**Kick-off: tracked inspection robot with a manipulator arm**

Plant operators and emergency services need to look, measure and handle small objects in buildings that are too contaminated or unstable for people. An operator drives the robot by radio. We plan 400 a year.

**Getting there**
- Passes a 600 mm gap, and turns round on a landing 1.1 m wide, aerials included.
- Climbs and descends stairs of 200 mm rise and 250 mm going.
- Does 2 m/s on the flat.
- No more than 35 kg with instruments, for a two-person carry.

**Working there**
- Lifts 4.5 kg ahead of it at full reach, at least 1.2 m from the arm's base, and 13.6 kg close in.
- Raises its main camera to 1.8 m. That camera must also be able to watch the grip.
- Carries three customer instruments, 1.03 kg together, on 12 V.
- Runs for 4 hours.

**Conditions**
- Dust, standing water and wash-down: IP67.
- If the link is lost it stops within 0.5 s and holds its place, on stairs too, without dropping what it grips.

**Must fit**
- Customers stock BB-2590 batteries: 127 x 112 x 62 mm, 28.8 V, 7.5 Ah, 1.4 kg. Use these, changeable in the field.

**Cost**
- Build cost of 35,000 euros at this volume, bought parts included.

**Who makes it**
- We have a general machine and sheet-metal shop with electronics assembly, and the usual subcontractors for castings, forgings, mouldings, rubber, extrusions, gears, printed parts, springs and surface treatment.

**Design reasoning**

**What the stairs ask**

Steps of 200 by 250 mm put the nosings 320 mm apart at 39 degrees. To rest on two nosings at all times, the track needs 640 mm of straight run. The first nosing also has to be caught from below.

A long fixed track with a raised nose would do both. On the flat, though, that nose carries nothing, just where the robot tips when the arm reaches forwards. I choose a 510 mm wheelbase with two tracked flippers on the front axle. Turned down, they add 248 mm, which makes 758 mm. Folded back, they leave 690 mm over the cleats.

**One motor a side, and a shaft through the hubs**

Main and flipper wheels share a hollow hub, so one motor drives both belts. The flipper shaft, 20 mm in diameter, runs through both hubs and turns the flippers together.

- Tracks: 35 kg on 39 degrees needs 35 x 9.81 x 0.625 = 215 N. Each motor gives 5 N m at 470 rpm. Through 42:26 teeth that is 8 N m at 291 rpm, or 101 N a side at the belt's 79 mm cord radius. Two sides give 203 N rated, and 304 N at the 12 N m peak. Speed is 2.4 m/s.
- Flippers: lifting half the weight at 253 mm takes 171.7 x 0.253 = 43 N m. A 15 N m motor through 36:14 gives 38.6, and 60 at its peak. A clutch slips at 90 N m. The gearhead stands 93 (36 x 36/14), and friction scatters by more than that 3%, so the clutch must be set lower.

The belts are natural rubber moulded over endless aramid cord. A jack screw moves each rear axle through 11 mm to tension the main belt, and a cam moves each flipper's tip wheel through 9 mm.

**Batteries inside the track loops**

A mean draw of 200 W for 4 hours is 800 Wh. Four packs hold 4 x 28.8 x 7.5 = 864 Wh. In the hull they would fill 3.5 of about 4.9 litres. In the track loops they sit low, come out sideways, and leave the hull to drives and electronics. The instruments stand in an open bay behind the hull.

**Where to put the hand**

A camera at 1.8 m needs about 1.6 m of arm above a 0.2 m shoulder. With the hand at that end too, 4.5 kg would load the shoulder with 71 N m. At the 1.2 m that the brief asks, it is 53 N m. So the hand sits at the second elbow and the camera at the end of a third link, which folds back to look down on the grip. Links of 580, 630 and 605 mm put the pads 1.42 m from the shoulder and the lens at 2.13 m.

**Arm joints, each by its load**

- Shoulder: the load takes 4.5 x 9.81 x 1.417 = 63 N m. With the arm I estimate 130. A 15 N m planetary motor would need a further 8.7:1, which with a 14-tooth pinion of module 1.5 means a gear 182 mm across. A size 25 strain-wave set of 160:1 fits a 90 mm drum, and with its motor the joint is rated at 135 N m, 220 peak. Its spring brake holds 1.5 x 160 = 240 N m.
- Elbow 1: about 63 N m estimated, against the 64 that a size 20 set may carry on average.
- Elbow 2: about 13 N m estimated with link 3 level. A 1.7 N m gearmotor and a 28:1 worm give 1.7 x 28 x 0.43 = 20, rated at 18. Here the cost aim decides: two strain-wave sets, not three, and the worm is meant to replace a brake too.
- Turret: 15 N m through 114:76 gives 22, rated at 21. That is torque enough for the loaded, outstretched arm on slopes up to 9 degrees (sin⁻¹ 21/130).
- Roll: 2 N m through 42:18 gives 4.7, rated at 4.5. As 4.5 kg held 100 mm off the axis takes 4.4, gear losses have to be worked out.
- Fingers: one 22:1 worm closes both with 16 N m, 67 N at each pad; the peak is 113 N.
- Tilt and pan: a head of at most 1.9 kg, 93 mm from the tilt axis, needs 1.7 N m of the 3 rated. Pan needs less, and has 4.5.

Crossed roller bearings carry turret, shoulder, elbow 1 and roll. Link 1 is a 45 x 2 mm tube in 6061-T6. Where its end is ground out to 41.4 mm, 220 N m gives 220,000/2,537 = 87 MPa, of about 240 at yield. Notch stress and fatigue at that end's slit and screw hole are still to be worked out.

**What 400 a year pays for**

Hull, deck, side plates and joint housings are milled or turned from 6061, with 7075 for the loaded shafts and arms. Castings would still need their bearing seats and threads machined. Moulds go where pieces repeat: 1,600 battery covers, 1,600 main wheels and 800 flipper wheels in PA6, with draft on their walls. Lids are cut from 5052 sheet. The gears are steel, apart from the turret's large one in 7075. Elbow 2's worm is hardened steel; the gripper's worm, out in the wet, is hardened stainless. The worm wheels are bronze.

**Keeping water out and power safe**

Most flat covers have EPDM gaskets squeezed from 1.2 to 1 mm. Outputs have lip seals or O-rings, and screws through sealed walls get sealant.

The computer must keep pulsing a watchdog. If it stops, both the motor supply and a separate brake supply open within 0.2 s. No motor can feed the brake supply, so the brakes also close downhill. A resistor on the hull's rear wall takes the braking energy.

Power, data and video run inside the arm, through hollow joints and tubes. Slip rings sit at turret, roll and pan. Shoulder and elbow 1 hold their own drivers, and hand and head have one each, so only supply, bus and video pass along the first two links. The third also carries the tilt drive's leads.

**Assembly and service**

Drives, boards, side plates and front hubs are fitted while the hull is open, and the deck with its turret closes it. Rollers, wheels, belts, flippers and packs follow. Arm joints are built on the bench and clamped to the tubes from the turret outwards. With the flippers turned forwards, packs come out past the belts after two screws each.

**Check against the brief**

- 600 mm gap: met, 533 mm over the flippers' ends.
- 1.1 m landing: met, a circle of 970 mm over the aerials, with flippers back and arm upright.
- Stairs: to be tested. The straight run suffices. The tracks' 215 N and the flippers' 43 N m lie above their ratings but below their peaks, so how long a flight the motors stand has to be found.
- 2 m/s: met by calculation, 2.4, which the controller caps at 2.
- 35 kg: to be tested. A sum of the pieces comes to about 35, with no slack. The longer pan post adds to it, so other pieces must lose weight.
- 4.5 kg at full reach: to be tested. The reach is 1.42 m, but shoulder and elbow 1 have only 4% and 2% in hand on estimated loads. Balance forwards needs the flippers down and is close. At the tipping point they carry 39.5 x 9.81 x 0.248 = 96 N m, so the clutch slips first: the reach left has to be worked out. Sideways the robot would tip, as 35 kg and the load, at 203 mm, resist 79 N m against 130. By joint angles, slope and shoulder current, the controller must stop tracks, arm, turret and flippers short of tipping. The margin has to be tested and may cost reach beyond 1.2 m.
- 13.6 kg close in: to be tested. With the hand level, the load puts 133 x 0.209 = 28 N m on elbow 2. The head, on the joint's other side, takes off an estimated 13, which leaves 15 of the 18 rated. Link 2 can't be level, though: the load would take 133 x 0.84 = 112 N m at elbow 1 and the arm an estimated 26, above its peak of 120. How steep it must stand is to be worked out. At the peak grip, a smooth object needs friction of 0.59 at the pads. Wet pads may give less, so heavy loads hang in the hollow of the closed fingers, by their handle or by a sling, which isn't in the model yet.
- Camera at 1.8 m: met, 2.13 m.
- View of the grip: missed. The hand's housing lies in the line from the lens to the middle of the pads, so the camera sees only what stands out past it. The pan post must be longer and the hand's own camera moved aside; how far has to be worked out, and costs weight and tilt torque.
- Instruments: met, three of 520, 480 and 30 g, on a 12 V supply of their own.
- 4 hours: to be tested. New packs give 4.3 hours at an assumed mean of 200 W, and that margin goes as they age. Draw and aged packs' charge have to be measured.
- BB-2590 packs: four, fit not shown. A cover leaves 0.3 mm over the pack's 62, so tolerances have to be worked out.
- IP67: to be tested. It leaves out a wash-down's jets, so the buyer must name a jet test.
- Lost link: to be tested. Cut-off takes up to 0.2 s from the last pulse, and the computer has to notice the loss first. Left to the brakes, a stop from 2.4 m/s in the 0.3 s that remain at most would ask for 8 m/s² and friction of 0.82, more than a smooth floor gives. So the computer takes the link as lost after 0.1 s without a message, and stops the tracks by their motors before it ends the pulses. From the capped 2 m/s that asks for 2/0.4 = 5 m/s², friction of 0.51 and 35 x 5 = 175 N of the tracks' 304. Down stairs the weight takes 215 N of these, and the 89 left stop 35 kg at 2.5 m/s², so the cap there is 2.5 x 0.4 = 1 m/s with an empty hand. With 4.5 kg in it the weight takes 242 N, the 62 left stop 39.5 kg at 1.6 m/s², and the cap is 0.6 m/s. With 13.6 kg only 6 N are left, which stop it in time from no useful speed: that needs stronger track motors and drivers, as the drivers' 15 A sets the peak. Wet floors and a raised arm need a lower cap, still to be found by test. Brakes hold the shoulder to 240 N m, and elbow 1 to the 120 that its reducer stands. Each track motor's must hold 7.3 N m with 13.6 kg on stairs, a rating still to be found. Worms hold elbow 2 and the grip, but may creep when shaken, which has to be tested. Roll and pan have no brake, and roll needs one for loads off its axis.
- 35,000 euros: not costed, and must be before release. The worm at elbow 2, the shared track motors and the limited tooling serve it.

Still open: elbow 2 has no slip clutch, so a hard knock goes into its worm wheel, whose flanks I estimate at 390 of 425 MPa at peak. It needs a clutch or a stronger wheel. The finger wheels reach all 425, so they must grow or grip less. Some doweled pairs are reamed together and must stay together. The folded links can touch, so the controller must keep them apart, and the shoulder's last 7 degrees need an empty bay.

The model that follows doesn't have the longer pan post and the moved hand camera, and must not be released without them.

design.py (build123d, millimetres) builds the pieces and their assembly, and ends with product, the parts list, where each made piece names the folder of its shop programs. Its other words: bodies: what moves as one, the first standing still; joins: how the copies of a body hold; joints: a tree, each at 0 in the pose drawn; couples: gears, screws, belts and cables; cables: drawn only; order: each copy with the way it comes from, and how far; show: about six seconds of the product at work; yearly: how many are made in a year; spec: the ratings, loads, sizes and flows of such a product; drives: what moves each axis; tools: tool points with their payload; tolerances: datums, sizes and fits that matter, by piece. Part 1 of 6:

FILE: design.py
"""Tracked inspection robot with two flippers and a three-link arm. +x is its right, +y forward, z up."""

from contextlib import contextmanager
from functools import cache
from math import acos, asin, atan2, cos, degrees, hypot, pi, radians, sin, sqrt, tan
from typing import NamedTuple

from build123d import *


# ---------------------------------------------------------------- pose
TURRET_YAW, LINK1_PITCH, LINK2_PITCH, LINK3_PITCH = 1, 157.5, -11.5, 143  # pitches from straight ahead, upward
HEAD_PITCH, WRIST_ROLL, FINGER_OPEN = -14, 55, 25

# ---------------------------------------------------------------- running gear, about the front axle
AXLE_HEIGHT, WHEELBASE = 90, 510
WHEEL_TEETH, TIP_TEETH, MAIN_RIBS, FLIPPER_RIBS = 36, 13, 110, 62
WHEEL_R, TIP_R, RIB_H, RIB_W, RIB_GAP, BELT_T = 77.5, 27, 3, 6.4, 3, 3
MAIN_X, MAIN_BELT_W, MAIN_WHEEL_W, MAIN_CLEATS, MAIN_CLEAT_H = 165, 76, 64, 27, 9.5
FLIPPER_X, FLIPPER_BELT_W, FLIPPER_WHEEL_W, FLIPPER_CLEATS, FLIPPER_CLEAT_H = 232, 46, 38, 19, 4
FLIPPER_LENGTH, FLIPPER_PLATE_X, FLIPPER_PLATE_T = 253.4, 254, 6
FLIPPER_TAPER = degrees(asin((WHEEL_R - TIP_R) / FLIPPER_LENGTH))
GUIDE_AT, GUIDE_L, GUIDE_W, GUIDE_H, GUIDE_SCREWS = 139, 148, 26, 36, [(u, -20.5) for u in (-55, 0, 55)]
GUIDE_GROOVES, GROOVE_W, GROOVE_D = [-50, -25, 0, 25, 50], 3.2, 0.8
CORD_T, CORD_INSET, LAND_W, RIDGE_W = 0.8, 1.5, 1, 2.4
REAR_TAKE_UP, TONGUE_D, TONGUE_L, JACK_X, KEY_HOLE_ANGLE = (-3, 8), 12, 14, 116, 50  # the axle's travel, forward to fit the belt
TIP_TAKE_UP, CAM_D, CAM_T, CAM_THROW, CAM_PIN = (-6, 3), 34, 3, 4.5, 20.5
CAM_ANGLE = degrees(acos(((CAM_D / 2 + 2) ** 2 - CAM_PIN**2 - CAM_THROW**2) / (2 * CAM_PIN * CAM_THROW)))
SPOKES, WEB_T, WHEEL_BORE, WHEEL_PCD, WHEEL_FLANGE, WHEEL_DRAFT, WHEEL_STAGGER, HUB_RING = 18, 3.6, 38, 46, 57, 0.6, 40, 31
PILOT_H = WEB_T - 0.15  # the wheel screws clamp even the thinnest web first, and then close on this metal, so that they stay tight when the web creeps
ROLLER_D, ROLLER_L, ROLLER_COUNT, ROLLER_PITCH, ROLLER_BORE, ROLLER_AXLE_L = 20, 24.6, 10, 32, 12, 26.5
SHAFT_D, SHAFT_WALL, SHAFT_HALF, SHAFT_FLATS, SHAFT_PLAY, SHAFT_LEAD = 20, 5, 266, 16, 0.12, 0.4  # flipper shaft

# ---------------------------------------------------------------- hull, about the front axle
HULL_HALF, HULL_FRONT, HULL_REAR, HULL_BOTTOM, HULL_TOP, HULL_WALL, HULL_FLOOR = 120, 62, -205, -50, 39, 8, 2
FLOOR_RIB_X, FLOOR_RIB_W, FLOOR_RIB_H = 66, 3, 3.5
GASKET_SHEET, GASKET_T, DECK_T, SIDE_T, SIDE_R = 1.2, 1, 5, 6, 70  # all flat gaskets are squeezed from the first to the second
DECK_Z = HULL_TOP + GASKET_T
DECK_TOP, SIDE_FACE, HULL_INSIDE = DECK_Z + DECK_T, HULL_HALF + SIDE_T, HULL_HALF - HULL_WALL
MID_Y = -WHEELBASE / 2
SIDE_CELLS, SIDE_RIB = [(-120, -46), (-194, -120), (-385, -292), (-478, -385)], 3
RAIL_L, RAIL_W, RAIL_T, EDGE_HOLES, EDGE_HOLE_PITCH, EDGE_HOLE_Z = 420, 24, 4, 12, 24, 60
BAY_FRONT, BAY_REAR, BAY_T, BAY_LIP, BAY_BEND = -207, -484, 1.5, 18, 2
BEAM_FRONT, BEAM_REAR, BEAM_BOTTOM, BEAM_TOP, BEAM_WALL, BEAM_END, LID_T = 24, -28, -44, 10, 4, 12, 1.5  # about the rear axle
BEAM_LUGS, BEAM_GLAND_X, STIFF_LID_T = (-68, -25, 25, 68), -88, 2
PORT_FACE, PORT_Z, PORT_COUNT, PORT_PITCH, GLAND_Z, GLAND_XS = HULL_REAR + 4, 15, 8, 25, -22, (-92, 92, -62)
TRAY_Z, TRAY_T, BOARD_T, STANDOFF_L, GAP_PAD_T = -41, 2, 1.6, 8, 2  # the drivers' bridges, 4.4 high, squeeze their pads to 1.6
PACK_L, PACK_H, PACK_T = 127, 112, 62  # BB-2590 battery
COVER_L, COVER_H, COVER_D, COVER_WALL, COVER_DRAFT, COVER_AT, COVER_Z = 135, 119, 64.5, 2.2, 1, 95.5, 9.5
SHUT_OFF_DRAFT = 5  # of the cover's notch, where its mould's halves shut on each other
DOCK_W, DOCK_D, DOCK_WALL, DOCK_FLOOR, PLUG_Z = 54, 63, 3.5, 4, 16
ANTENNA_X, ANTENNA_Z, ANTENNA_L, ANTENNA_LEAN, ANTENNA_FOOT_T = 95, -24, 320, 33, 4

# ---------------------------------------------------------------- drives in the hull
DRIVE_MODULE, TRACK_TEETH, TRACK_PINION, TRACK_DROP = 1.5, 42, 26, 14
TRACK_CENTRES = DRIVE_MODULE * (TRACK_TEETH + TRACK_PINION) / 2
TRACK_GEAR_BOSS = 34  # bears on the inner ring of the case's bearing; the keyway runs clear through it
CASE_X, CASE_T, CARTRIDGE_D, CARTRIDGE_PCD, POST_ANGLES = 88, 9, 54, 76, (40, 140, 220, 320)
CASE_ANGLES, PILOT_ANGLES, CASE_PILOT_D, CASE_PILOT_L, SEAL_SLEEVE_L = (70, 290), (40, 320), 7, 1.5, 12
FLIPPER_TEETH, FLIPPER_PINION, FLIPPER_SHIFT, FLIPPER_MOTOR_AT = 36, 14, 0.3, (30, -22.5)
BRACKET_X, STEADY_X, BRACKET_T, CLUTCH_X, CLUTCH_L, CLUTCH_FLATS, JOURNAL_D = -30, -66, 10, -41, 44, 30, 16
TURRET_Y, TURRET_TEETH, TURRET_PINION, TURRET_GEAR_Z, TURRET_PLATE_Z, TURRET_PLATE_T = -8, 114, 76, 29, 21, 3
TURRET_CENTRES = (TURRET_TEETH + TURRET_PINION) / 2

# ---------------------------------------------------------------- arm
SHOULDER_HEIGHT, LINK1, LINK2, LINK3 = 61, 580, 630, 605  # the first above the turret bearing
LINK1_X, LINK2_X, LINK3_X, LINK1_OFFSET = 54, 104, 57, 17
BIG_TUBE, SMALL_TUBE, SPIGOT_L, BIG_SPIGOT_L, COLLAR_L, SLIT = (45, 2), (40, 1.5), 26, 42, 22, 3.2  # tubes: diameter and wall
SEAT_CUT, SEAT_PLAY, SPIGOT_WALL = 0.4, 0.04, 3.7  # the tubes' ends are ground out this much over the stock's bore, to H8
SHOULDER_X, ELBOW_X = -7, 111  # faces of the output bearings
UPRIGHT_X, UPRIGHT_R, BOX_X, BOX_W, BOX_H, BOX_NECK = -34, 25, -100, 58, 44, 10
ARM_REACH, ARM_T, KNUCKLE_REACH, KNUCKLE_X = 58, 12, 36, 22.5


class Drive(NamedTuple):
    """Strain-wave joint."""
    drum: float
    bearing: tuple
    spline: float
    spline_w: float
    pcd: float
    screw: float
    cup: float
    cup_l: float
    boss: float
    boss_pcd: float
    stator: float
    stack: float
    can_pcd: float
    rotor: float
    rotor_bore: float
    tube_z: float

    seat = property(lambda j: BOSS_Z + j.cup_l)
    spline_top = property(lambda j: j.seat + j.spline_w)
    rim_top = property(lambda j: j.spline_top + RIM_T)
    stack_z = property(lambda j: j.rim_top + j.screw + 0.5)
    stack_top = property(lambda j: j.stack_z + j.stack)
    coil_end = property(lambda j: j.stack_top + OVERHANG)
    can_end = property(lambda j: j.coil_end + 3.5)
    brake_z = property(lambda j: j.stack_top + 6)
    shield_top = property(lambda j: j.brake_z + BRAKE_T + SHIELD_T)
    duct_end = property(lambda j: j.shield_top + 2.5)
    drum_end = property(lambda j: j.can_end + 13.2)
    cap_end = property(lambda j: j.drum_end + 7)
    reach = property(lambda j: j.drum / 2 + 4)
    dowels = property(lambda j: ring_of(j.boss_pcd, 4))


SHOULDER = Drive(90, (40, 65), 85, 10, 75, 4, 63.5, 21.8, 40, 30, 70, 18, 78, 49.8, 40, LINK1_X - SHOULDER_X)  # size 25 reducer
ELBOW = Drive(80, (30, 55), 70, 7.5, 62, 3, 50.8, 21.3, 32, 24, 60, 14, 65, 41.8, 33, ELBOW_X - LINK1_X)  # size 20 reducer, to take the shoulder's brake and driver
REDUCTION = 160
FLEXSPLINE_PLAY = 0.06  # round its dowels: the pilot centres it, and all four go in at the scatter of a bought hole pattern
OUTPUT_W, LIP_T, DRUM_Z, BOSS_Z, PLATE_T, RIM_T, OVERHANG, CAN_BOSS_D = 10, 3, 8, 13, 2.5, 4.5, 5, 41
BRAKE_D, BRAKE_T, BRAKE_PCD, SHIELD_T, RING_BOARD, RING_BOARD_PCD, LEAD_ANGLE, DUCT_D, ROTOR_FLAT = 36, 11, 29, 3, (38, 68), 44, 30, 8, 5.1

# ---------------------------------------------------------------- hand, about link 3's tube at elbow 2; y toward the head
WORM_MODULE, WORM_D, WORM_HALF, WORM_BACKLASH, ELBOW2_TEETH, FINGER_TEETH = 1.5, 18, 11, 0.15, 28, 22
THROAT_D, WHEEL_HORN, ELBOW2_FACE, WORM_ROOM, WHEEL_ROOM = 21, 0.5, 12, 22, 47  # the throat is a little wider than the worm, which crowns the flanks by 0.05
WORM_LEAD = pi * WORM_MODULE
ELBOW2_OFFSET, FINGER_PIVOT = ((WORM_D + WORM_MODULE * n) / 2 for n in (ELBOW2_TEETH, FINGER_TEETH))
FINE_MODULE, FINE_TEETH, FINE_PINION = 0.8, 42, 18  # roll and pan
FINE_CENTRES = FINE_MODULE * (FINE_TEETH + FINE_PINION) / 2
HAND_LEFT, HAND_RIGHT, HAND_FRONT, HAND_REAR, HAND_HALF, HAND_DRUM, HAND_FLOOR, HAND_LID = -60, 19, -50, 104, 23, 30, -16, 2
HUMP_RIGHT, HUMP_REAR, HUMP_LOW, HUMP_FLOOR, HUMP_HIGH = -24, 128, -41, -36.5, 12
THRUST_BEARING, THRUST_CAP, WORM_SCREW_Z = (8, 22, 11), (25, 32, 3), -15
ROLL_X, WRIST_Y, ROLL_BRACKET_Y, ROLL_BRACKET_T, WORM_MOTOR_Y = -37, -62, 27, 6, 32
HAND_CAMERA_AT, HAND_CAMERA_DIP, HAND_VENT_AT = (-42, 15), 14, (-42, 114)  # the camera dips toward the fingers' pads
ROLL_GEAR_Z, FINE_JOURNAL, STEADY_LEGS, STEADY_L, TAIL_BEARING, TAIL_L, SLIP_BOSS = -84, 6, 13, 19.5, (15, 24, 5), 10, 5
TAIL_JOURNAL = TAIL_BEARING[0] - 0.02  # slides into its bearing
ROLL_SEAL_Z, ROLL_GROOVE, SEAL_LEAD = 2.8, (36.5, 2), (0.5, 1.5)  # the O-ring's groove in the cap, and the spindle's lead-in of 18 degrees
ELBOW2_RING, ELBOW2_GLAND, ELBOW2_LEAD, ELBOW2_STEP = (23.5, 2), 26.8, (0.4, 1.1), 1.1  # the O-ring, the cap's bore with its lead-in of 20 degrees, and the step that keeps the ring beyond it
ROLL_MOTOR_AT = (ROLL_X - 3, -sqrt(FINE_CENTRES**2 - 3**2))
WRIST_W, WRIST_T, WRIST_L, WRIST_MESH, FINGER_T, CHEEK_T, FINGER_L, FINGER_PCD = 70, 26, 46, WORM_MOTOR_Y - 6, 10, 3, 128, 19

# ---------------------------------------------------------------- neck, about the tilt axis, and head, about the pan axis
NECK_L, NECK_R, NECK_HALF, NECK_CHEEK, NECK_WALL, BARREL_FLAT, TILT_GAP, HEAD_LIFT = 118, 20, 19, 27.5, 5, 14, 2.1, 42
NECK_BAND, BAND_PROUD, TIE_Y, LINK2_TIE_Y, TIE_W = 32, 1.5, 235, 540, 4.8
POST_PILOT, POST_SEAL_DEPTH, READER_PLATE_T, HEAD_FUSE_AT = (11, 3), 1.15, 3, (-42, 6)
POST_BORE = 12.6  # for the slip ring; the pan gear's press fit closes it by 0.05
HEAD_W, HEAD_H, HEAD_FRONT, HEAD_REAR, HEAD_WALL, HEAD_FLOOR, BEZEL_T, BACK_D = 96, 100, 44, -66, 2.5, 4, 10, 24
WINDOW, LENS_AT, SHELF_Z, SHELF_T = (80, 84), (-13, 69), 23, 5
VISOR_L, VISOR_T, VISOR_DROP, VISOR_BEND, VISOR_DROOP = 55, 1.5, 34, 2, 18

# ---------------------------------------------------------------- boards
POWER_BOARD, HULL_DRIVER, SMALL_DRIVER, LAMP_BOARD = (78, 106), (39, 54), (64, 28), (88, 88)
POWER_WING = (-81, -43, 3)  # its far edge, and its two sides; it carries the chopper, the watchdog and the brakes' switch
POWER_BOARD_AT, HULL_DRIVERS_AT = (67, -135), [(x, y) for y in (-107, -163) for x in (-87, -46)]


class Gearmotor(NamedTuple):
    """Face at z = 0, body below it, shaft above."""
    d: float
    length: float
    pilot: tuple
    shaft: tuple
    pcd: float
    screws: int
    screw: float


TRACK_MOTOR = Gearmotor(44, 85, (26, 2), (10, 22), 35, 4, 4)
FLIPPER_MOTOR = Gearmotor(42, 116, (26, 2), (10, 35), 35, 4, 4)
TURRET_MOTOR = Gearmotor(42, 62, (26, 2), (10, 16), 35, 4, 4)
SMALL_MOTOR = Gearmotor(22, 58, (8, 1), (4, 22), 14, 3, 2)

# ---------------------------------------------------------------- threads and hole patterns
PITCH = {2: 0.4, 2.5: 0.45, 3: 0.5, 4: 0.7, 5: 0.8, 6: 1}
CLEARANCE = {2: 2.4, 2.5: 2.9, 3: 3.4, 4: 4.5, 5: 5.5, 6: 6.6}
CAP_HEAD = {2: 3.8, 2.5: 4.5, 3: 5.5, 4: 7, 5: 8.5}
KEY_SIZE = {2: 1.5, 2.5: 2, 3: 2.5, 4: 3, 5: 4, 6: 5}
LOW, HIGH = (Align.CENTER, Align.CENTER, Align.MIN), (Align.CENTER, Align.CENTER, Align.MAX)
UP, DOWN, ALONG_X, ALONG_Y = (0, 0, 1), (0, 0, -1), (1, 0, 0), (0, 1, 0)


def polar(r, angle):
    return r * cos(radians(angle)), r * sin(radians(angle))


def ring_of(pcd, count, start=0):
    return [polar(pcd / 2, start + 360 * k / count) for k in range(count)]


def corners(w, h, at=(0, 0)):
    return [(at[0] + i * w / 2, at[1] + k * h / 2) for i, k in ((1, 1), (-1, 1), (-1, -1), (1, -1))]


def frame(origin, x, z):
    return Plane(origin, x_dir=x, z_dir=z).location


def seats(normal, at, points=((0, 0),)):
    """Places on the face that looks along normal ("+x" ... "-z"); points are the two other coordinates, and z points out of the face."""
    axis = "xyz".index(normal[1])
    turn = {"+x": (0, 90, 0), "-x": (0, -90, 0), "+y": (-90, 0, 0), "-y": (90, 0, 0), "+z": (0, 0, 0), "-z": (180, 0, 0)}[normal]
    return [Location((*p[:axis], at, *p[axis:]), turn) for p in points]


def both(half, points=((0, 0),)):
    """Seats on the right face, then on the left one."""
    return seats("+x", half, points) + seats("-x", -half, points)


def motor_holes(motor, at=(0, 0), start=None):
    return [(at[0] + x, at[1] + y) for x, y in ring_of(motor.pcd, motor.screws, 180 / motor.screws if start is None else start)]


RIM_X, RIM_FRONT, RIM_REAR = HULL_HALF - HULL_WALL / 2, HULL_FRONT - HULL_WALL / 2, HULL_REAR + HULL_WALL / 2
DECK_SCREWS = [(x, RIM_REAR + k * (RIM_FRONT - RIM_REAR) / 4) for x in (RIM_X, -RIM_X) for k in range(5)] + [(k * RIM_X / 2, y) for y in (RIM_FRONT, RIM_REAR) for k in (-1, 0, 1)]
HULL_SCREWS = [(RIM_FRONT, z) for z in (-20, 20)] + [(RIM_REAR, z) for z in (-38, -7, 24)]
BEAM_SCREWS = corners(36, 26, (-2, -23))
BEAM_LID_SCREWS = [(x, y) for y in (BEAM_REAR + 3.5, BEAM_FRONT - 3.5) for x in (9 - HULL_HALF, *BEAM_LUGS, HULL_HALF - 9)]
CARTRIDGE_SCREWS, CASE_SCREWS, CASE_PILOTS = ([polar(CARTRIDGE_PCD / 2, 180 + TRACK_DROP + a) for a in angles] for angles in (POST_ANGLES, CASE_ANGLES, PILOT_ANGLES))
STUB_SCREWS, KEY_HOLES, JACKS_AT = ring_of(WHEEL_PCD, 2, 90), ring_of(WHEEL_PCD, 2, KEY_HOLE_ANGLE), [(JACK_X, 0), (-JACK_X, 0)]
ROLLERS_AT = [(MID_Y + (k - (ROLLER_COUNT - 1) / 2) * ROLLER_PITCH, RIB_H + ROLLER_D / 2 - WHEEL_R) for k in range(ROLLER_COUNT)]
RAIL_SCREWS = [-190, -95, 0, 95, 190]
BAY_SCREWS = [(y, HULL_BOTTOM + 12) for y in (-228, -345, -462)]
EAR_AT = [(COVER_L / 2 + 5, y) for y in (-53.5, 53.5)]
DOCK_SCREWS, DOCK_PLATE_SCREWS, DOCK_LEAD, FUSE_AT, DIODE_AT = corners(32, 72), corners(46.5, 110.5) + corners(46.5, 38), (0, GLAND_Z - COVER_Z), (0, 30), (0, 0)
PORTS_AT = [((k - (PORT_COUNT - 1) / 2) * PORT_PITCH, PORT_Z) for k in range(PORT_COUNT)]
BRACKET_SCREWS = [(BRACKET_X - BRACKET_T / 2, z) for z in (8, -22)]
STEADY_SCREWS = [(STEADY_X - BRACKET_T / 2, z) for z in (-3, -32)]
BRACKET_DOWELS, STEADY_DOWELS = [(BRACKET_X - BRACKET_T / 2, z) for z in (-7, -32)], [(STEADY_X - BRACKET_T / 2, z) for z in (-11, -25)]
TRAY_SCREWS, DECK_VENT_AT = [(-FLOOR_RIB_X, -135), (FLOOR_RIB_X, -135), (0, -165)], (45, 42)
REAR_WALL, RESISTOR_AT, RESISTOR_SCREWS, RESISTOR_BASE, THERMOSTAT_AT, THERMOSTAT_TAB = HULL_REAR + HULL_WALL, (0, -24), [(-15, 0), (15, 0)], 2.5, (28, -30), 1.3
READER_T, READER_SCREWS = 4, [(0, -3.4), (0, 3.4)]
HULL_DRIVER_HOLES, POWER_BOARD_HOLES = corners(31, 46), corners(70, 98) + [(POWER_WING[0] + 4, POWER_WING[1] + 4), (POWER_WING[0] + 4, POWER_WING[2] - 4)]
SMALL_DRIVER_HOLES, LAMP_BOARD_HOLES = [(-28, 0), (28, 0)], corners(80, 44)
TRAY_STANDOFFS = [(x + u, y + v) for x, y in HULL_DRIVERS_AT for u, v in HULL_DRIVER_HOLES] + [(POWER_BOARD_AT[0] + u, POWER_BOARD_AT[1] + v) for u, v in POWER_BOARD_HOLES]
TURRET_POSTS = corners(72, 66, (0, -TURRET_CENTRES + 2))  # about the turret axis
SLIP_RING_SCREWS, READER_SPACER = [(-13, 0), (13, 0)], 3
FLIPPER_READER, TURRET_READER, JOINT_READER = Rot(0, 0, 25) * Pos(20), Rot(0, 0, -90) * Pos(36.5), Rot(0, 0, 90) * Pos(14)  # each reads its ring across 0.5
ELBOW2_READER, ROLL_READER = frame((HAND_FLOOR, 0, ELBOW2_OFFSET - 16), UP, (-1, 0, 0)), frame((ROLL_X, 0, 16), UP, (0, -1, 0))
TILT_READER, PAN_READER = Pos(-16), frame((0, 16, 0), ALONG_Y, DOWN)
COMPUTER_AT, COMPUTER_SCREWS, NAVIGATOR_AT, NAVIGATOR_SCREWS = (-79, -148), corners(44, 64), (22, -168), [(-22, 0), (22, 0)]
ANTENNAS_AT, ANTENNA_SCREWS = [(way * ANTENNA_X, ANTENNA_Z) for way in (1, -1)], [(-13.5, 0), (13.5, 0)]
RADIO_AT, RADIO_SCREWS, REAR_LAMP_AT, REAR_SOCKETS_AT = (0, -2), [(-35, 0), (35, 0)], (-10, -18), [(46, -8), (64, -28)]
METER_AT, SAMPLER_AT, PAYLOAD_SCREWS, PROBE_AT, PROBE_SCREWS = (5, -440), (12, -305), corners(50, 44), (-405, 62), [(-9, 0), (9, 0)]
POWER_SOCKETS = {"batteries": [(20, -42), (-20, -42)], "gauges": [(-34, 38), (-24, 48)], "drives": [(-28, y) for y in (-6, 2, 10, 18)], "arm": (-28, 26), "computer": (28, 12), "aux": (11, 47.5),
                 "bus": (-77, -20), "resistor": (-43, -11), "thermostat": (-44, -38), "button": (35, 24), "ports": [(x, y) for y in (19, 26, 33, 40) for x in (9, 24)]}
HULL_SOCKETS = {"motor": (0, 21.5), "rail": (-14, -12), "hall": (-4.5, -23), "encoder": (7, -17.5), "bus": (13, 13), "brake": (-13, 15)}
JOINT_SOCKETS = {"stator": polar(29, 122), "brake": polar(28, 238), "bus": polar(27, 10), "encoder": polar(26, 299), "rail": polar(29.5, 90)}
SMALL_SOCKETS, SMALL_SUPPLY, LAMP_SOCKET = [(12.8 * (k - 1.5), 10.5) for k in range(4)], (16, -8), (-38, -4)
NECK_PLATE_SCREWS, BOX_SCREWS, BOX_LID_SCREWS = [(-18, 22), (18, 22)], corners(34, 16, (0, SHOULDER_HEIGHT)), corners(BOX_W - 6, BOX_H - 14)
DRIVE_CAMERA_X, DRIVE_CAMERA_SCREWS, SWITCH_SCREWS = -74, [(-16, 0), (16, 0)], [(-14, 0), (14, 0)]
ARM_COVER_SCREWS = [(-19, 0), (0, 19), (0, -19), (50, 12), (50, -12)]
HAND_LID_SCREWS = [(-44, 11), (-44, -11), (-4, -28), *((y, (HUMP_LOW + HUMP_FLOOR) / 2) for y in (40, 82)), (125, -32), (125, 5), (98, 18.5), (60, 19.5), (24.5, ELBOW2_OFFSET + 1), (0, ELBOW2_OFFSET + 24.5), (-24.5, ELBOW2_OFFSET + 1)]
HAND_CAMERA_SCREWS, HAND_CAMERA_LEAD = [(-11, 0), (11, 0)], (0, 4)
THRUST_CAP_SCREWS = corners(18, 25)
ROLL_STEADY_SCREWS, ROLL_STEADY_DOWELS = ([(ROLL_MOTOR_AT[0] + k * 10.7, ROLL_MOTOR_AT[1] + z) for k in (-1, 1)] for z in (0.5, -4.5))
ELBOW2_CAP_SCREWS, ROLL_CAP_SCREWS, WRIST_SCREWS = ring_of(53.5, 4, 30)[1:], corners(37, 37), corners(37, 8)
ROLL_BRACKET_SCREWS, HAND_DRIVER_AT = [(ROLL_MOTOR_AT[0] + k * 10.3, ROLL_BRACKET_Y + ROLL_BRACKET_T / 2) for k in (-1, 1)], (64, -3.5)
FINGER_PINS, FINGER_SCREWS = ring_of(FINGER_PCD, 2, 90), [(34, 1), (48, 2.5)]
NECK_SCREWS, TILT_MOTOR_SCREWS, NECK_LUGS = [(-113, 13), (-113, -13), (-42, 16), (-42, -16)], corners(10, 18, (-19, 0)), (-78, -11)
NECK_LID_SCREWS = [(17.3, 0)] + [(x, y) for x in NECK_LUGS for y in (16.8, -16.8)]  # with the through screws, no span is over 36
NECK_DOWELS = [(-113, 0), (-34, 14.5)]
POST_SCREWS, PAN_BASE_SCREWS, SHELF_POSTS = [(0, 10), (0, -10)], corners(55, 56, (6, 0)), [(-20.5, 0), (15, 18), (15, -18)]
HEAD_SCREWS, ZOOM_SCREWS = corners(HEAD_W - 11, HEAD_H - 11, (0, HEAD_H / 2)), corners(28, 50, (LENS_AT[0], -4))
VISOR_SCREWS, MICROPHONE_AT, TERMINALS_AT = [(HEAD_FRONT + BEZEL_T / 2, z) for z in (86, 74)], (-32, HEAD_FRONT + BEZEL_T / 2), [(-50, 55), (-50, 80)]


# ---------------------------------------------------------------- features that many pieces share
def outline(points, plane=Plane.XY):
    """A polygon; a third number rounds that corner, or chamfers it if negative."""
    with BuildSketch(plane) as sketch:
        Polygon(*[p[:2] for p in points], align=None)
        for x, y, size in (p for p in points if len(p) > 2):
            corner = sketch.vertices().sort_by_distance((x, y, 0))[0]
            fillet(corner, size) if size > 0 else chamfer(corner, -size)
    return sketch.sketch


def turned(*points, mode=Mode.ADD):
    """Revolves (diameter, z) points about Z."""
    revolve(outline([(p[0] / 2, *p[1:]) for p in points], Plane.XZ), Axis.Z, mode=mode)


def across(axis, at):
    """The sketch plane square to an axis; its coordinates are the two other axes, in order."""
    return {"x": Plane.YZ.offset(at), "y": Plane.XZ.offset(-at), "z": Plane.XY.offset(at)}[axis]


def prism(points, axis, start, end, mode=Mode.ADD):
    extrude(outline(points, across(axis, start)), end - start, dir=[float(axis == k) for k in "xyz"], mode=mode)


def pocket(points, axis, start, end):
    prism(points, axis, start, end, Mode.SUBTRACT)


def rect(u0, u1, v0, v1, r=0):
    return [(*p, r) if r else p for p in ((u0, v0), (u1, v0), (u1, v1), (u0, v1))]


def teardrop(r, reach, y0, y1, plane=Plane.XY):
    """A circle drawn out to a flat pad at x = reach."""
    low, high = (polar(r, degrees(atan2(y, reach) + way * acos(r / hypot(reach, y)))) for y, way in ((y0, -1), (y1, 1)))
    with BuildSketch(plane) as sketch:
        with BuildLine():
            Polyline(low, (reach, y0), (reach, y1), high)
            ThreePointArc(high, (-r, 0), low)
        make_face()
    return sketch.sketch


def below(where, depth):
    return [seat * Pos(0, 0, -depth) for seat in where]


def boss(where, d, height, lead=0):
    """A round boss that stands on each seat, with a lead-in at its end."""
    with Locations(*where):
        Cylinder(d / 2, height - lead, align=LOW)
    if lead:
        with Locations(*below(where, lead - height)):
            Cone(d / 2, d / 2 - lead, lead, align=LOW)


def drill(where, d, depth, lead=0):
    with Locations(*where):
        Cylinder(d / 2, depth, align=HIGH, mode=Mode.SUBTRACT)
        if lead:
            Cone(d / 2, d / 2 + lead, lead, align=HIGH, mode=Mode.SUBTRACT)


def tap(where, m, depth):
    """A blind thread, with the tap drill three pitches deeper."""
    drill(where, m, depth)
    drill(where, round(m - PITCH[m], 2), depth + 3 * PITCH[m])


def dowel_hole(where, d, depth):
    """Reamed for a press, with the drill a little deeper."""
    drill(where, d - 0.01, depth)
    drill(where, d - 0.2, depth + 1.5)


def reader_holes(seat):
    return [seat * Pos(*p) for p in READER_SCREWS]


def slot(at, travel, width, axis, start, end):
    """For a pin that moves from travel[0] to travel[1] along the sketch's first axis."""
    with BuildSketch(across(axis, start)) as sketch:
        with Locations((at[0] + sum(travel) / 2, at[1])):
            SlotCenterToCenter(travel[1] - travel[0], width)
    extrude(sketch.sketch, end - start, dir=[float(axis == k) for k in "xyz"], mode=Mode.SUBTRACT)


def countersink(where, m, depth):
    drill(where, CLEARANCE[m], depth, (2.24 * m - CLEARANCE[m]) / 2)


def counterbore(where, m, sunk, depth):
    drill(where, CLEARANCE[m], depth)
    drill(where, CAP_HEAD[m] + 0.5, sunk)


def keyway(width, to, start, end):
    """In a bore, toward +x."""
    pocket(rect(0, to, -width / 2, width / 2), "z", start, end)


def key_seat(width, length, floor, z):
    """In a shaft along Z, on its +x side."""
    with BuildSketch(Plane.YZ.offset(floor)) as seat:
        with Locations((0, z)):
            SlotOverall(length, width, rotation=90)
    extrude(seat.sketch, width, mode=Mode.SUBTRACT)


def tube_bore(tube):
    return tube[0] - 2 * tube[1] + SEAT_CUT


def spigot(seat, tube, bore, depth, length=SPIGOT_L):
    """The stub that a link tube is clamped on. The clocking screw's hole lies on the seat's +x side."""
    d = tube_bore(tube) - SEAT_PLAY
    boss([seat], d, length, 1)
    drill(below([seat], -length), tube_bore(tube) - 2 * SPIGOT_WALL, length - 1)
    drill(below([seat], -length), bore, depth)
    drill([seat * Location((d / 2, 0, COLLAR_L / 2), (0, 90, 0))], 4, d / 2)


def gasket(housing, plane):
    """Follows the rim of a housing that lies in a plane, with its screw holes."""
    rims = [plane.to_local_coords(face) for face in housing.faces().filter_by(plane) if abs(plane.to_local_coords(face.center()).Z) < 0.01]
    rim = max(rims, key=lambda face: face.area)
    with BuildPart() as sheet:
        extrude(rim, GASKET_SHEET, dir=(0, 0, 1))
        for hole in (wire.bounding_box() for wire in rim.inner_wires() if wire.length < 10):
            drill(seats("+z", GASKET_SHEET, [(hole.center().X, hole.center().Y)]), round(hole.size.X + 0.2, 1), GASKET_SHEET)
    return sheet.part


def involute(angle):
    return tan(angle) - angle


def gear_outline(module, teeth, shift=0, backlash=0.08):
    """Involute teeth of 20 degrees, one of them on +x."""
    r, pressure = module * teeth / 2, radians(20)
    base, tip, root = r * cos(pressure), r + module * (1 + shift), r - module * (1.25 - shift)
    half = lambda at: degrees((pi / 2 + 2 * shift * tan(radians(20))) / teeth - backlash / (2 * r) + involute(pressure) - involute(acos(min(base / at, 1))))
    foot, step = max(base, root), 360 / teeth
    edges = []
    for k in range(teeth):
        flank = lambda at, way: polar(at, k * step + way * half(at))
        for way in (-1, 1):
            edges.append(Edge.make_three_point_arc(*(flank(at, way) for at in (foot, (foot + tip) / 2, tip))))
            if foot > root:
                edges.append(Edge.make_line(flank(root, way), flank(foot, way)))
        edges.append(Edge.make_three_point_arc(flank(tip, -1), polar(tip, k * step), flank(tip, 1)))
        edges.append(Edge.make_three_point_arc(flank(root, 1), polar(root, (k + 0.5) * step), polar(root, (k + 1) * step - half(root))))
    return Face(Wire(edges))


def spur_teeth(module, teeth, start, end, shift=0):
    extrude(Pos(0, 0, start) * gear_outline(module, teeth, shift), end - start, dir=(0, 0, 1))


def throat_lift(z):
    """How much shallower a worm wheel's gaps are at z than in its middle."""
    return THROAT_D / 2 - sqrt(THROAT_D**2 / 4 - z**2)


def worm_blank_section(teeth, width):
    """The rim is hollowed round the worm."""
    r = WORM_MODULE * teeth / 2
    with BuildSketch(Plane.XZ) as section:
        Rectangle(r + WORM_MODULE + WHEEL_HORN, width, align=(Align.MIN, Align.CENTER))
        with Locations((r + WORM_D / 2, 0)):
            Circle(WORM_D / 2 - WORM_MODULE, mode=Mode.SUBTRACT)
    return section.sketch


def worm_gap(teeth, z):
    """The section at z of the gap beside the tooth on +x: an involute gap, lifted by the throat and turned by the worm's lead."""
    r, lift, pressure = WORM_MODULE * teeth / 2, throat_lift(z), radians(20)
    root, rim, middle = r - 1.25 * WORM_MODULE + lift, r + WORM_MODULE + 2 * WHEEL_HORN, 180 / teeth + degrees(z * WORM_MODULE / WORM_D / r)
    half = lambda at: degrees((WORM_LEAD / 2 + WORM_BACKLASH - 2 * lift * tan(pressure)) / (2 * r) - involute(pressure) + involute(acos(min(r * cos(pressure) / at, 1))))
    with BuildSketch(across("z", z)) as gap:
        with BuildLine():
            flanks = [Spline([polar(at, middle + way * half(at)) for at in (root + (rim - root) * k / 5 for k in range(6))]) for way in (-1, 1)]
            for end in (0, 1):
                Line(flanks[0] @ end, flanks[1] @ end)
        make_face()
    return gap.sketch


def worm_teeth(teeth, width):
    """A right-handed, throated wheel about z = 0. Its flanks wrap round the worm, run in grease, and bear along lines."""
    revolve(worm_blank_section(teeth, width), Axis.Z)
    gap = loft([worm_gap(teeth, k * (width + 0.4) / 6) for k in range(-3, 4)], mode=Mode.PRIVATE)
    with PolarLocations(0, teeth):
        add(gap, mode=Mode.SUBTRACT)


# ---------------------------------------------------------------- standard parts
def key_socket(across_flats, top, depth):
    pocket(ring_of(across_flats / cos(pi / 6), 6), "z", top - depth, top)


@cache
def cap_screw(m, length):  # ISO 4762
    with BuildPart() as screw:
        turned((0, -length), (m, -length, -0.12 * m), (m, 0), (CAP_HEAD[m], 0), (CAP_HEAD[m], m, -0.1 * m), (0, m))
        key_socket(KEY_SIZE[m], m, 0.55 * m)
    return screw.part


@cache
def button_screw(m, length):  # ISO 7380
    with BuildPart() as screw:
        turned((0, -length), (m, -length, -0.12 * m), (m, 0), (1.9 * m, 0), (1.9 * m, 0.1 * m), (1.55 * m, 0.38 * m), (0.95 * m, 0.55 * m), (0, 0.55 * m))
        key_socket(KEY_SIZE[m] - 0.5, 0.55 * m, 0.4 * m)
    return screw.part


@cache
def sunk_screw(m, length):  # ISO 10642
    with BuildPart() as screw:
        turned((0, -length), (m, -length, -0.1 * m), (m, -0.62 * m), (2.24 * m, 0), (0, 0))
        key_socket(KEY_SIZE[m] - 0.5, 0, 0.4 * m)
    return screw.part


@cache
def set_screw(m, length):  # ISO 4026
    with BuildPart() as screw:
        turned((0, -length), (m, -length, -0.12 * m), (m, 0), (0, 0))
        key_socket(m / 2, 0, m / 2)
    return screw.part


@cache
def tapping_screw():  # ISO 7049, 2.9 x 9.5
    with BuildPart() as screw:
        turned((0, -9.5), (0.5, -9.5), (2.9, -7.2), (2.9, 0), (5.5, 0), (5.5, 2.4, 1.2), (0, 2.4))
    return screw.part


@cache
def lock_nut(m, across_flats):  # ISO 10511
    with BuildPart() as nut:
        prism(ring_of(across_flats / cos(pi / 6), 6), "z", 0, 0.8 * m)
        boss(seats("+z", 0.8 * m), across_flats - 0.3, 0.2 * m + 1, 0.4)
        drill(seats("+z", m + 1), m, m + 1)
    return nut.part


@cache
def thin_nut(m, across_flats, height):  # ISO 4035
    with BuildPart() as nut:
        prism(ring_of(across_flats / cos(pi / 6), 6), "z", 0, height)
        drill(seats("+z", height), m, height)
    return nut.part


@cache
def sleeve(bore, outside, length):
    """Spacers, bushes, washers, pins and plain rings."""
    with BuildPart() as ring:
        turned((bore, 0), (outside, 0), (outside, length), (bore, length))
    return ring.part


@cache
def flanged_bush():  # 20 x 23 x 16.5, flange 30 on z = 0
    with BuildPart() as bush:
        turned((SHAFT_D + 0.05, -15), (23, -15, -0.4), (23, 0), (30, 0), (30, 1.5), (SHAFT_D + 0.05, 1.5))
    return bush.part


@cache
def hex_standoff(length):  # M3, tapped through
    with BuildPart() as post:
        prism(ring_of(5.5 / cos(pi / 6), 6), "z", 0, length)
        drill(seats("+z", length), 3, length)
    return post.part


@cache
def parallel_key(size, length):  # DIN 6885 A, lying on x = 0 along z
    with BuildPart() as key:
        with BuildSketch(Plane.YZ):
            SlotOverall(length, size, rotation=90)
        extrude(amount=size)
    return key.part


@cache
def circlip(groove, outside, thickness):  # DIN 471
    with BuildPart() as clip:
        turned((groove, 0), (outside, 0), (outside, thickness), (groove, thickness))
        pocket(rect(0, outside, -1, 1), "z", 0, thickness)
    return clip.part


@cache
def o_ring(bore, cord):
    with BuildPart() as ring:
        Torus((bore + cord) / 2, cord / 2)
    return ring.part


@cache
def lip_seal(bore, outside, width):
    with BuildPart() as seal:
        turned((bore + 2, 0), (outside, 0, -0.3), (outside, width), (bore + 1, width), (bore, width - 0.6), (bore, width - 1.2), (bore + 2, width - 1.8))
    return seal.part


def inner_ring(bore, outside, width):
    """Of a sealed ball or crossed roller bearing; the rolling elements are left out"""
    return sleeve(bore, round(bore + 0.32 * (outside - bore), 1), width)


@cache
def outer_ring(bore, outside, width):
    """With its seals, which lie 0.3 inside the faces."""
    seal, land = bore + 0.32 * (outside - bore) + 0.2, outside - 0.32 * (outside - bore)
    with BuildPart() as ring:
        turned((seal, 0.3), (land, 0.3), (land, 0), (outside, 0, -0.2), (outside, width, -0.2), (land, width), (land, width - 0.3), (seal, width - 0.3))
    return ring.part


@cache
def gearmotor_case(motor):
    gearhead = 0.45 * motor.length
    with BuildPart() as case:
        turned((0, -motor.length), (motor.d - 3, -motor.length, -1), (motor.d - 3, 12 - motor.length), (motor.d - 1, 12 - motor.length), (motor.d - 1, -gearhead),
               (motor.d, -gearhead), (motor.d, 0, -0.4), (motor.pilot[0] - 0.04, 0), (motor.pilot[0] - 0.04, motor.pilot[1], -0.3), (0, motor.pilot[1]))
        drill(seats("+z", motor.pilot[1]), motor.shaft[0] + 0.1, motor.pilot[1] + 6)
        drill(seats("+z", 0, motor_holes(motor)), motor.screw, 2.5 * motor.screw)
    return case.part


@cache
def gearmotor_shaft(motor):
    """With its key, or a flat on the small size, on +x."""
    d, length = motor.shaft
    with BuildPart() as shaft:
        turned((0, -5.9), (d, -5.9), (d, length, -0.3), (0, length))
        if d > 6:
            prism(rect(0, d / 2 + 1.2, -1.5, 1.5), "z", length - 10, length - 1)
        else:
            pocket(rect(d / 2 - 0.5, d, -d, d), "z", 5, length)
    return shaft.part


@cache
def block(w, h, t, r, holes=(), d=3, depth=6):
    """A bought module that stands on z = 0, with its tapped holes underneath."""
    with BuildPart() as module:
        prism(rect(-w / 2, w / 2, -h / 2, h / 2, r), "z", 0, t)
        chamfer(module.edges().group_by(Axis.Z)[-1], min(r / 2, 1))
        if holes:
            drill(seats("-z", 0, holes), d, depth)
    return module.part


@cache
def fitting(thread, depth, d, height, bore=0):
    """A lamp, socket, camera or terminal that screws into a wall from z = 0."""
    with BuildPart() as body:
        turned((0, -depth), (thread, -depth, -0.5), (thread, 0), (d, 0), (d, 0.3 * height), (0.85 * d, 0.3 * height), (0.85 * d, height, -0.6), (0, height))
        if bore:
            drill(seats("+z", height), bore, 0.6 * height)
    return body.part


@cache
def encoder_reader():
    with BuildPart() as reader:
        prism(rect(-3.5, 3.5, -6, 6, 1), "z", 0, READER_T)
        countersink(seats("+z", READER_T, READER_SCREWS), 2, READER_T)
    return reader.part


@cache
def binding_post():
    """Its insulating collar stands on z = 0 and lines an 8 mm hole; the M4 stud is the conductor."""
    with BuildPart() as post:
        turned((0, -11), (4, -11, -0.4), (4, 0.2 - HEAD_WALL), (7.9, 0.2 - HEAD_WALL, -0.3), (7.9, 0), (12, 0), (12, 4), (7, 4), (7, 6), (12, 6), (11, 22, 1), (0, 22))
        drill(seats("+z", 22), 4, 12)
    return post.part


@cache
def cable_gland():  # M12 x 1.5
    with BuildPart() as gland:
        turned((6.5, -8), (12, -8), (12, 5.5), (16.7, 5.5), (16.7, 22, 3), (6.5, 22))
        prism(ring_of(15 / cos(pi / 6), 6), "z", 0, 3.5)
        drill(seats("+z", 3.5), 6.5, 3.5)
    return gland.part


@cache
def slip_ring_body(d, length, rotor, flange=0):
    with BuildPart() as body:
        boss(seats("+z", 0), d, length, 0.4)
        drill(seats("+z", length), rotor + 0.1, 6)
        if flange:
            boss(seats("+z", 0), flange, 2)
            drill(seats("+z", 2, SLIP_RING_SCREWS), CLEARANCE[3], 2)
    return body.part


@cache
def bare_board(size, holes, d, corner=2):
    with BuildPart() as board:
        prism(rect(-size[0] / 2, size[0] / 2, -size[1] / 2, size[1] / 2, corner), "z", 0, BOARD_T)
        drill(seats("+z", BOARD_T, holes), d, BOARD_T)
    return board.part


# ---------------------------------------------------------------- hull
def make_hull():
    with BuildPart() as hull:
        prism([(HULL_REAR, HULL_BOTTOM), (HULL_FRONT, HULL_BOTTOM, 6), (HULL_FRONT, HULL_TOP), (HULL_REAR, HULL_TOP)], "x", -HULL_HALF, HULL_HALF)
        ribs = HULL_BOTTOM + HULL_FLOOR + FLOOR_RIB_H
        inside = (-HULL_INSIDE, HULL_INSIDE, REAR_WALL, HULL_FRONT - HULL_WALL)
        pocket(rect(*inside, 10.5), "z", ribs, HULL_TOP)
        with BuildSketch(across("z", ribs)) as fields:  # three ribs run from wall to wall through the tray's bosses
            add(outline(rect(*inside)))
            with Locations(*TRAY_SCREWS):
                Rectangle(FLOOR_RIB_W, 2 * (HULL_FRONT - HULL_REAR), mode=Mode.SUBTRACT)
                Circle(5, mode=Mode.SUBTRACT)
            fillet(fields.edges().filter_by(Axis.Y).vertices(), 10.5)
        extrude(amount=-FLOOR_RIB_H, mode=Mode.SUBTRACT)
        boss(seats("+z", ribs, TRAY_SCREWS), 10, TRAY_Z - ribs)
        tap(seats("+z", TRAY_Z, TRAY_SCREWS), 3, 5)
        pocket(rect(-98, 98, -38, 22, 10.5), "y", HULL_FRONT - 4, HULL_FRONT)
        for way in (1, -1):  # lightening
            pocket(rect(-190, -46, -44, 28, 10.5), "x", way * (HULL_HALF - 6), way * HULL_HALF)
        pocket(rect(-104, 104, -10, 28, 10.5), "y", HULL_REAR, PORT_FACE)
        pocket(rect(44, 78, -44, -14, 10.5), "y", HULL_REAR, PORT_FACE)  # the wall stays thick under the brake resistor, and spreads its heat
        drill(seats("-y", HULL_REAR, shifted(RESISTOR_SCREWS, RESISTOR_AT)), 4, HULL_WALL)
        drill(seats("-y", HULL_REAR, [THERMOSTAT_AT]), 3, HULL_WALL)
        drill(both(HULL_HALF), CARTRIDGE_D, HULL_WALL, 0.8)
        drill(both(HULL_HALF, CARTRIDGE_SCREWS), CLEARANCE[4], HULL_WALL)
        drill(both(HULL_HALF, CASE_PILOTS), CASE_PILOT_D, HULL_WALL)
        countersink(both(HULL_HALF, CASE_SCREWS), 4, HULL_WALL)
        tap(both(HULL_HALF, HULL_SCREWS), 4, 11.5)
        tap(seats("+z", HULL_TOP, DECK_SCREWS), 3, 7)
        drill(seats("+y", HULL_FRONT - 4, BRACKET_SCREWS + STEADY_SCREWS), CLEARANCE[4], HULL_WALL - 4)
        drill(seats("+y", HULL_FRONT - 4, BRACKET_DOWELS + STEADY_DOWELS), 3.99, HULL_WALL - 4)
        drill(seats("-y", HULL_REAR, PORTS_AT), 12, HULL_WALL)  # M12 x 1
        drill(seats("-y", HULL_REAR, [(x, GLAND_Z) for x in GLAND_XS]), 12, HULL_WALL)  # M12 x 1.5
    return hull.part


def make_deck_gasket():
    with BuildPart() as sheet:
        prism(rect(-HULL_HALF, HULL_HALF, HULL_REAR, HULL_FRONT), "z", 0, GASKET_SHEET)
        pocket(rect(-HULL_INSIDE, HULL_INSIDE, HULL_REAR + HULL_WALL, HULL_FRONT - HULL_WALL, 10.5), "z", 0, GASKET_SHEET)
        drill(seats("+z", GASKET_SHEET, DECK_SCREWS), CLEARANCE[3], GASKET_SHEET)
    return sheet.part


def shifted(points, by):
    return [(x + by[0], y + by[1]) for x, y in points]


def make_deck():
    with BuildPart() as deck:
        prism([(HULL_REAR, 0), (HULL_FRONT, 0), (HULL_FRONT, DECK_T, -2), (HULL_REAR, DECK_T)], "x", -HULL_HALF, HULL_HALF)
        for field in ((50, 110, -195, -80), (-28, 28, -156, -80)):  # lightening, clear of the turret's load
            pocket(rect(*field, 10.5), "z", 0, DECK_T - 2)
        turret = seats("+z", DECK_T, [(0, TURRET_Y)])
        drill(turret, SHOULDER.bearing[1], OUTPUT_W - DRUM_Z, 0.4)
        drill(turret, SHOULDER.bearing[1] - 7, DECK_T)
        countersink(seats("-z", 0, shifted(ring_of(SHOULDER.pcd, 12), (0, TURRET_Y))), 4, DECK_T)
        drill(seats("+z", DECK_T, DECK_SCREWS), CLEARANCE[3], DECK_T)
        countersink(seats("+z", DECK_T, shifted(TURRET_POSTS, (0, TURRET_Y)) + shifted(COMPUTER_SCREWS, COMPUTER_AT)), 3, DECK_T)
        countersink(seats("-z", 0, shifted(NAVIGATOR_SCREWS, NAVIGATOR_AT)), 3, DECK_T)
        drill(seats("+z", DECK_T, [NAVIGATOR_AT]), 8, DECK_T)
        drill(seats("+z", DECK_T, [DECK_VENT_AT]), 12, DECK_T)  # M12 x 1
    return deck.part

def make_side_plate_right():
    """x is forward, y up, z outward from the hull."""
    with BuildPart() as plate:
        with BuildSketch():
            with Locations((MID_Y, 0)):
                SlotCenterToCenter(WHEELBASE, 2 * SIDE_R)
        extrude(amount=SIDE_T)
        with BuildSketch(Plane.XY.offset(SIDE_T)):  # pockets between crossed ribs
            for start, end in SIDE_CELLS:
                box, middle = rect(start, end, -33, 55), ((start + end) / 2, 11)
                for k in range(4):
                    cell = offset(outline([box[k - 1], box[k], middle]), -SIDE_RIB / 2 - 4.5, kind=Kind.INTERSECTION, mode=Mode.PRIVATE)
                    add(offset(cell, 4.5, mode=Mode.PRIVATE))
            add(outline(rect(MID_Y - 34, MID_Y + 34, -3, 38, 6)))
            with Locations((-WHEELBASE, 0)):
                SlotArc(Edge.make_three_point_arc(*(polar(50, a) for a in (95, 155, 215))), 28)  # ends short of the rear beam's screws
        extrude(amount=-4.5, mode=Mode.SUBTRACT)
        face = lambda points: seats("+z", SIDE_T, points)
        drill(face([(0, 0)]), CARTRIDGE_D, SIDE_T, 0.8)
        drill(face(CARTRIDGE_SCREWS + [(MID_Y + (k - (EDGE_HOLES - 1) / 2) * EDGE_HOLE_PITCH, EDGE_HOLE_Z) for k in range(EDGE_HOLES)]), CLEARANCE[4], SIDE_T)
        countersink(face(HULL_SCREWS + shifted(BEAM_SCREWS, (-WHEELBASE, 0)) + shifted(PROBE_SCREWS, PROBE_AT)), 4, SIDE_T)
        ears = [(MID_Y + way * (COVER_AT + u), COVER_Z + v) for way in (1, -1) for u, v in EAR_AT]
        drill(face(shifted(DOCK_SCREWS, (MID_Y, COVER_Z)) + BAY_SCREWS + ears), 4, SIDE_T)
        drill(face(ROLLERS_AT + shifted(STUB_SCREWS, (-WHEELBASE, 0))), 5, SIDE_T)
        slot((-WHEELBASE, 0), REAR_TAKE_UP, TONGUE_D, "z", 0, SIDE_T)
        drill(face(shifted([DOCK_LEAD], (MID_Y, COVER_Z))), 9, SIDE_T)
        tap(seats("+y", SIDE_R, [(MID_Y + u, SIDE_T / 2) for u in RAIL_SCREWS]), 3, 7)
    return plate.part


def make_side_plate_left():
    with BuildPart() as plate:
        add(mirror(make_side_plate_right(), Plane.YZ, mode=Mode.PRIVATE))
    return plate.part


def make_track_rail():
    with BuildPart() as rail:
        prism(rect(-RAIL_L / 2, RAIL_L / 2, -SIDE_T / 2 - 3, RAIL_W - SIDE_T / 2 - 3, 5), "z", 0, RAIL_T)
        countersink(seats("+z", RAIL_T, [(u, 0) for u in RAIL_SCREWS]), 3, RAIL_T)
    return rail.part


def make_bay_floor():
    half, inner, outer = HULL_HALF, BAY_BEND, BAY_BEND + BAY_T
    with BuildPart() as floor:
        prism([(-half, BAY_LIP), (-half, 0, outer), (half, 0, outer), (half, BAY_LIP), (half - BAY_T, BAY_LIP), (half - BAY_T, BAY_T, inner),
               (BAY_T - half, BAY_T, inner), (BAY_T - half, BAY_LIP)], "y", BAY_REAR, BAY_FRONT)
        drill(both(half, [(y, z - HULL_BOTTOM) for y, z in BAY_SCREWS]), CLEARANCE[4], BAY_T)
        drill(seats("+z", BAY_T, shifted(PAYLOAD_SCREWS, METER_AT) + shifted(PAYLOAD_SCREWS, SAMPLER_AT)), CLEARANCE[4], BAY_T)
    return floor.part


def make_rear_beam():
    """Lugs in its long walls take the lid's screws; its ends hold the rear axles' tongues and jack screws."""
    inner, rear, front = HULL_HALF - BEAM_END, BEAM_REAR + BEAM_WALL, BEAM_FRONT - BEAM_WALL
    wall = [(-inner, 0, 6.5), *((x + u, v, r) for x in BEAM_LUGS for u, v, r in ((-7, 0, 6.5), (-2.5, 3.2, 4), (2.5, 3.2, 4), (7, 0, 6.5))), (inner, 0, 6.5)]
    with BuildPart() as beam:
        prism([(BEAM_REAR, BEAM_BOTTOM, 4), (BEAM_FRONT, BEAM_BOTTOM), (BEAM_FRONT, BEAM_TOP), (BEAM_REAR, BEAM_TOP)], "x", -HULL_HALF, HULL_HALF)
        pocket([(x, rear + v, r) for x, v, r in wall] + [(-x, front - v, r) for x, v, r in wall], "z", BEAM_BOTTOM + 2.5, BEAM_TOP)
        for way in (1, -1):
            slot((0, 0), REAR_TAKE_UP, TONGUE_D + 0.5, "x", way * HULL_HALF, way * (SIDE_FACE - TONGUE_L - 0.5))
        drill(seats("-y", BEAM_REAR, JACKS_AT), CLEARANCE[4], -BEAM_REAR)
        tap(both(HULL_HALF, BEAM_SCREWS), 4, 7.5)
        tap(seats("+z", BEAM_TOP, BEAM_LID_SCREWS), 3, 6)
        countersink(seats("-z", BEAM_BOTTOM, shifted(RADIO_SCREWS, RADIO_AT)), 3, 2.5)
        drill(seats("-y", BEAM_REAR, [REAR_LAMP_AT] + REAR_SOCKETS_AT), 12, 2 * BEAM_WALL)  # M12 x 1
        drill(seats("-y", BEAM_REAR, ANTENNAS_AT), 10, BEAM_WALL)
        tap(seats("-y", BEAM_REAR, [p for at in ANTENNAS_AT for p in shifted(ANTENNA_SCREWS, at)]), 3, 4.8)
        drill(seats("+y", BEAM_FRONT, [(BEAM_GLAND_X, GLAND_Z)]), 12, BEAM_WALL)
    return beam.part


def make_rear_beam_gasket():
    return gasket(make_rear_beam(), across("z", BEAM_TOP))


def make_rear_beam_lid():
    with BuildPart() as lid:
        prism(rect(0.3 - HULL_HALF, HULL_HALF - 0.3, BEAM_REAR, BEAM_FRONT, 1), "z", 0, STIFF_LID_T)
        drill(seats("+z", STIFF_LID_T, BEAM_LID_SCREWS), CLEARANCE[3], STIFF_LID_T)
    return lid.part


def make_board_tray():
    with BuildPart() as tray:
        prism([(-109, -193, 8), (109, -193, 8), (109, -78, 3), (24, -78, 3), (24, -128, 10), (-24, -128, 10), (-24, -78, 3), (-109, -78, 3)], "z", 0, TRAY_T)
        drill(seats("+z", TRAY_T, TRAY_SCREWS), CLEARANCE[3], TRAY_T)
        drill(seats("+z", TRAY_T, TRAY_STANDOFFS), 4.2, TRAY_T)
    return tray.part


def make_power_board():
    (x, y), (far, low, high) = (size / 2 for size in POWER_BOARD), POWER_WING
    with BuildPart() as board:
        prism([(*p, 2) for p in ((-x, -y), (x, -y), (x, y), (-x, y), (-x, high), (far, high), (far, low), (-x, low))], "z", 0, BOARD_T)
        drill(seats("+z", BOARD_T, POWER_BOARD_HOLES), 3.2, BOARD_T)
    return board.part


def make_brake_resistor():  # SOT-227
    with BuildPart() as resistor:
        prism(rect(-19, 19, -12.7, 12.7, 4), "z", 0, RESISTOR_BASE)
        prism(rect(-11, 11, -12.7, 12.7, 1), "z", RESISTOR_BASE, 10)
        boss(seats("+z", 10, [(-6, 0), (6, 0)]), 8, 2)
        drill(seats("+z", RESISTOR_BASE, RESISTOR_SCREWS), CLEARANCE[4], RESISTOR_BASE)
    return resistor.part


def make_thermostat():  # TO-220
    with BuildPart() as switch:
        prism(rect(-5, 5, -3.2, 3), "z", 0, THERMOSTAT_TAB)
        prism(rect(-5, 5, -12.4, -3.2, 0.5), "z", 0, 4.5)
        drill(seats("+z", THERMOSTAT_TAB), CLEARANCE[3], THERMOSTAT_TAB)
    return switch.part


def make_hull_driver():
    return bare_board(HULL_DRIVER, tuple(HULL_DRIVER_HOLES), 3.2)


# ---------------------------------------------------------------- batteries
def drafted(w, h, r, z0, z1, draft, at=(0, 0), mode=Mode.ADD):
    """A rounded box that narrows from z0 to z1."""
    lean = abs(z1 - z0) * tan(radians(draft))
    loft([outline(rect(at[0] - w / 2 + e, at[0] + w / 2 - e, at[1] - h / 2 + e, at[1] + h / 2 - e, r - e), across("z", z)) for z, e in ((z0, 0), (z1, lean))], ruled=True, mode=mode)


def cover_room():
    """What the battery cover's core forms: its inside and the notch for the plug."""
    with BuildPart() as room:
        drafted(COVER_L - 2 * COVER_WALL, COVER_H - 2 * COVER_WALL, 3.5, 0, COVER_D - COVER_WALL, COVER_DRAFT)
        drafted(24, 22, 3, 0, PLUG_Z + 10, SHUT_OFF_DRAFT, (-COVER_L / 2, 0))
        for v in (-35, 35):  # ribs keep the pack on its plug
            drafted(6, 2, 0.7, COVER_D, 0, 0.3, (PACK_L / 2 + 3.1, v), Mode.SUBTRACT)
    return room.part


def make_battery_cover():
    with BuildPart() as cover:
        drafted(COVER_L, COVER_H, 3.5 + COVER_WALL, 0, COVER_D, COVER_DRAFT)
        fillet(cover.edges().group_by(Axis.Z)[-1], 3)
        for u, v in EAR_AT:
            drafted(18, 12, 3, 0, COVER_WALL, 2, (u - 3.5, v * 0.98))
            drafted(12, 30, 2, 0, COVER_WALL, 2, (-COVER_L / 2, v * 0.6))
        add(cover_room(), mode=Mode.SUBTRACT)
        drill(seats("+z", COVER_WALL, EAR_AT), CLEARANCE[4], COVER_WALL)
    return cover.part
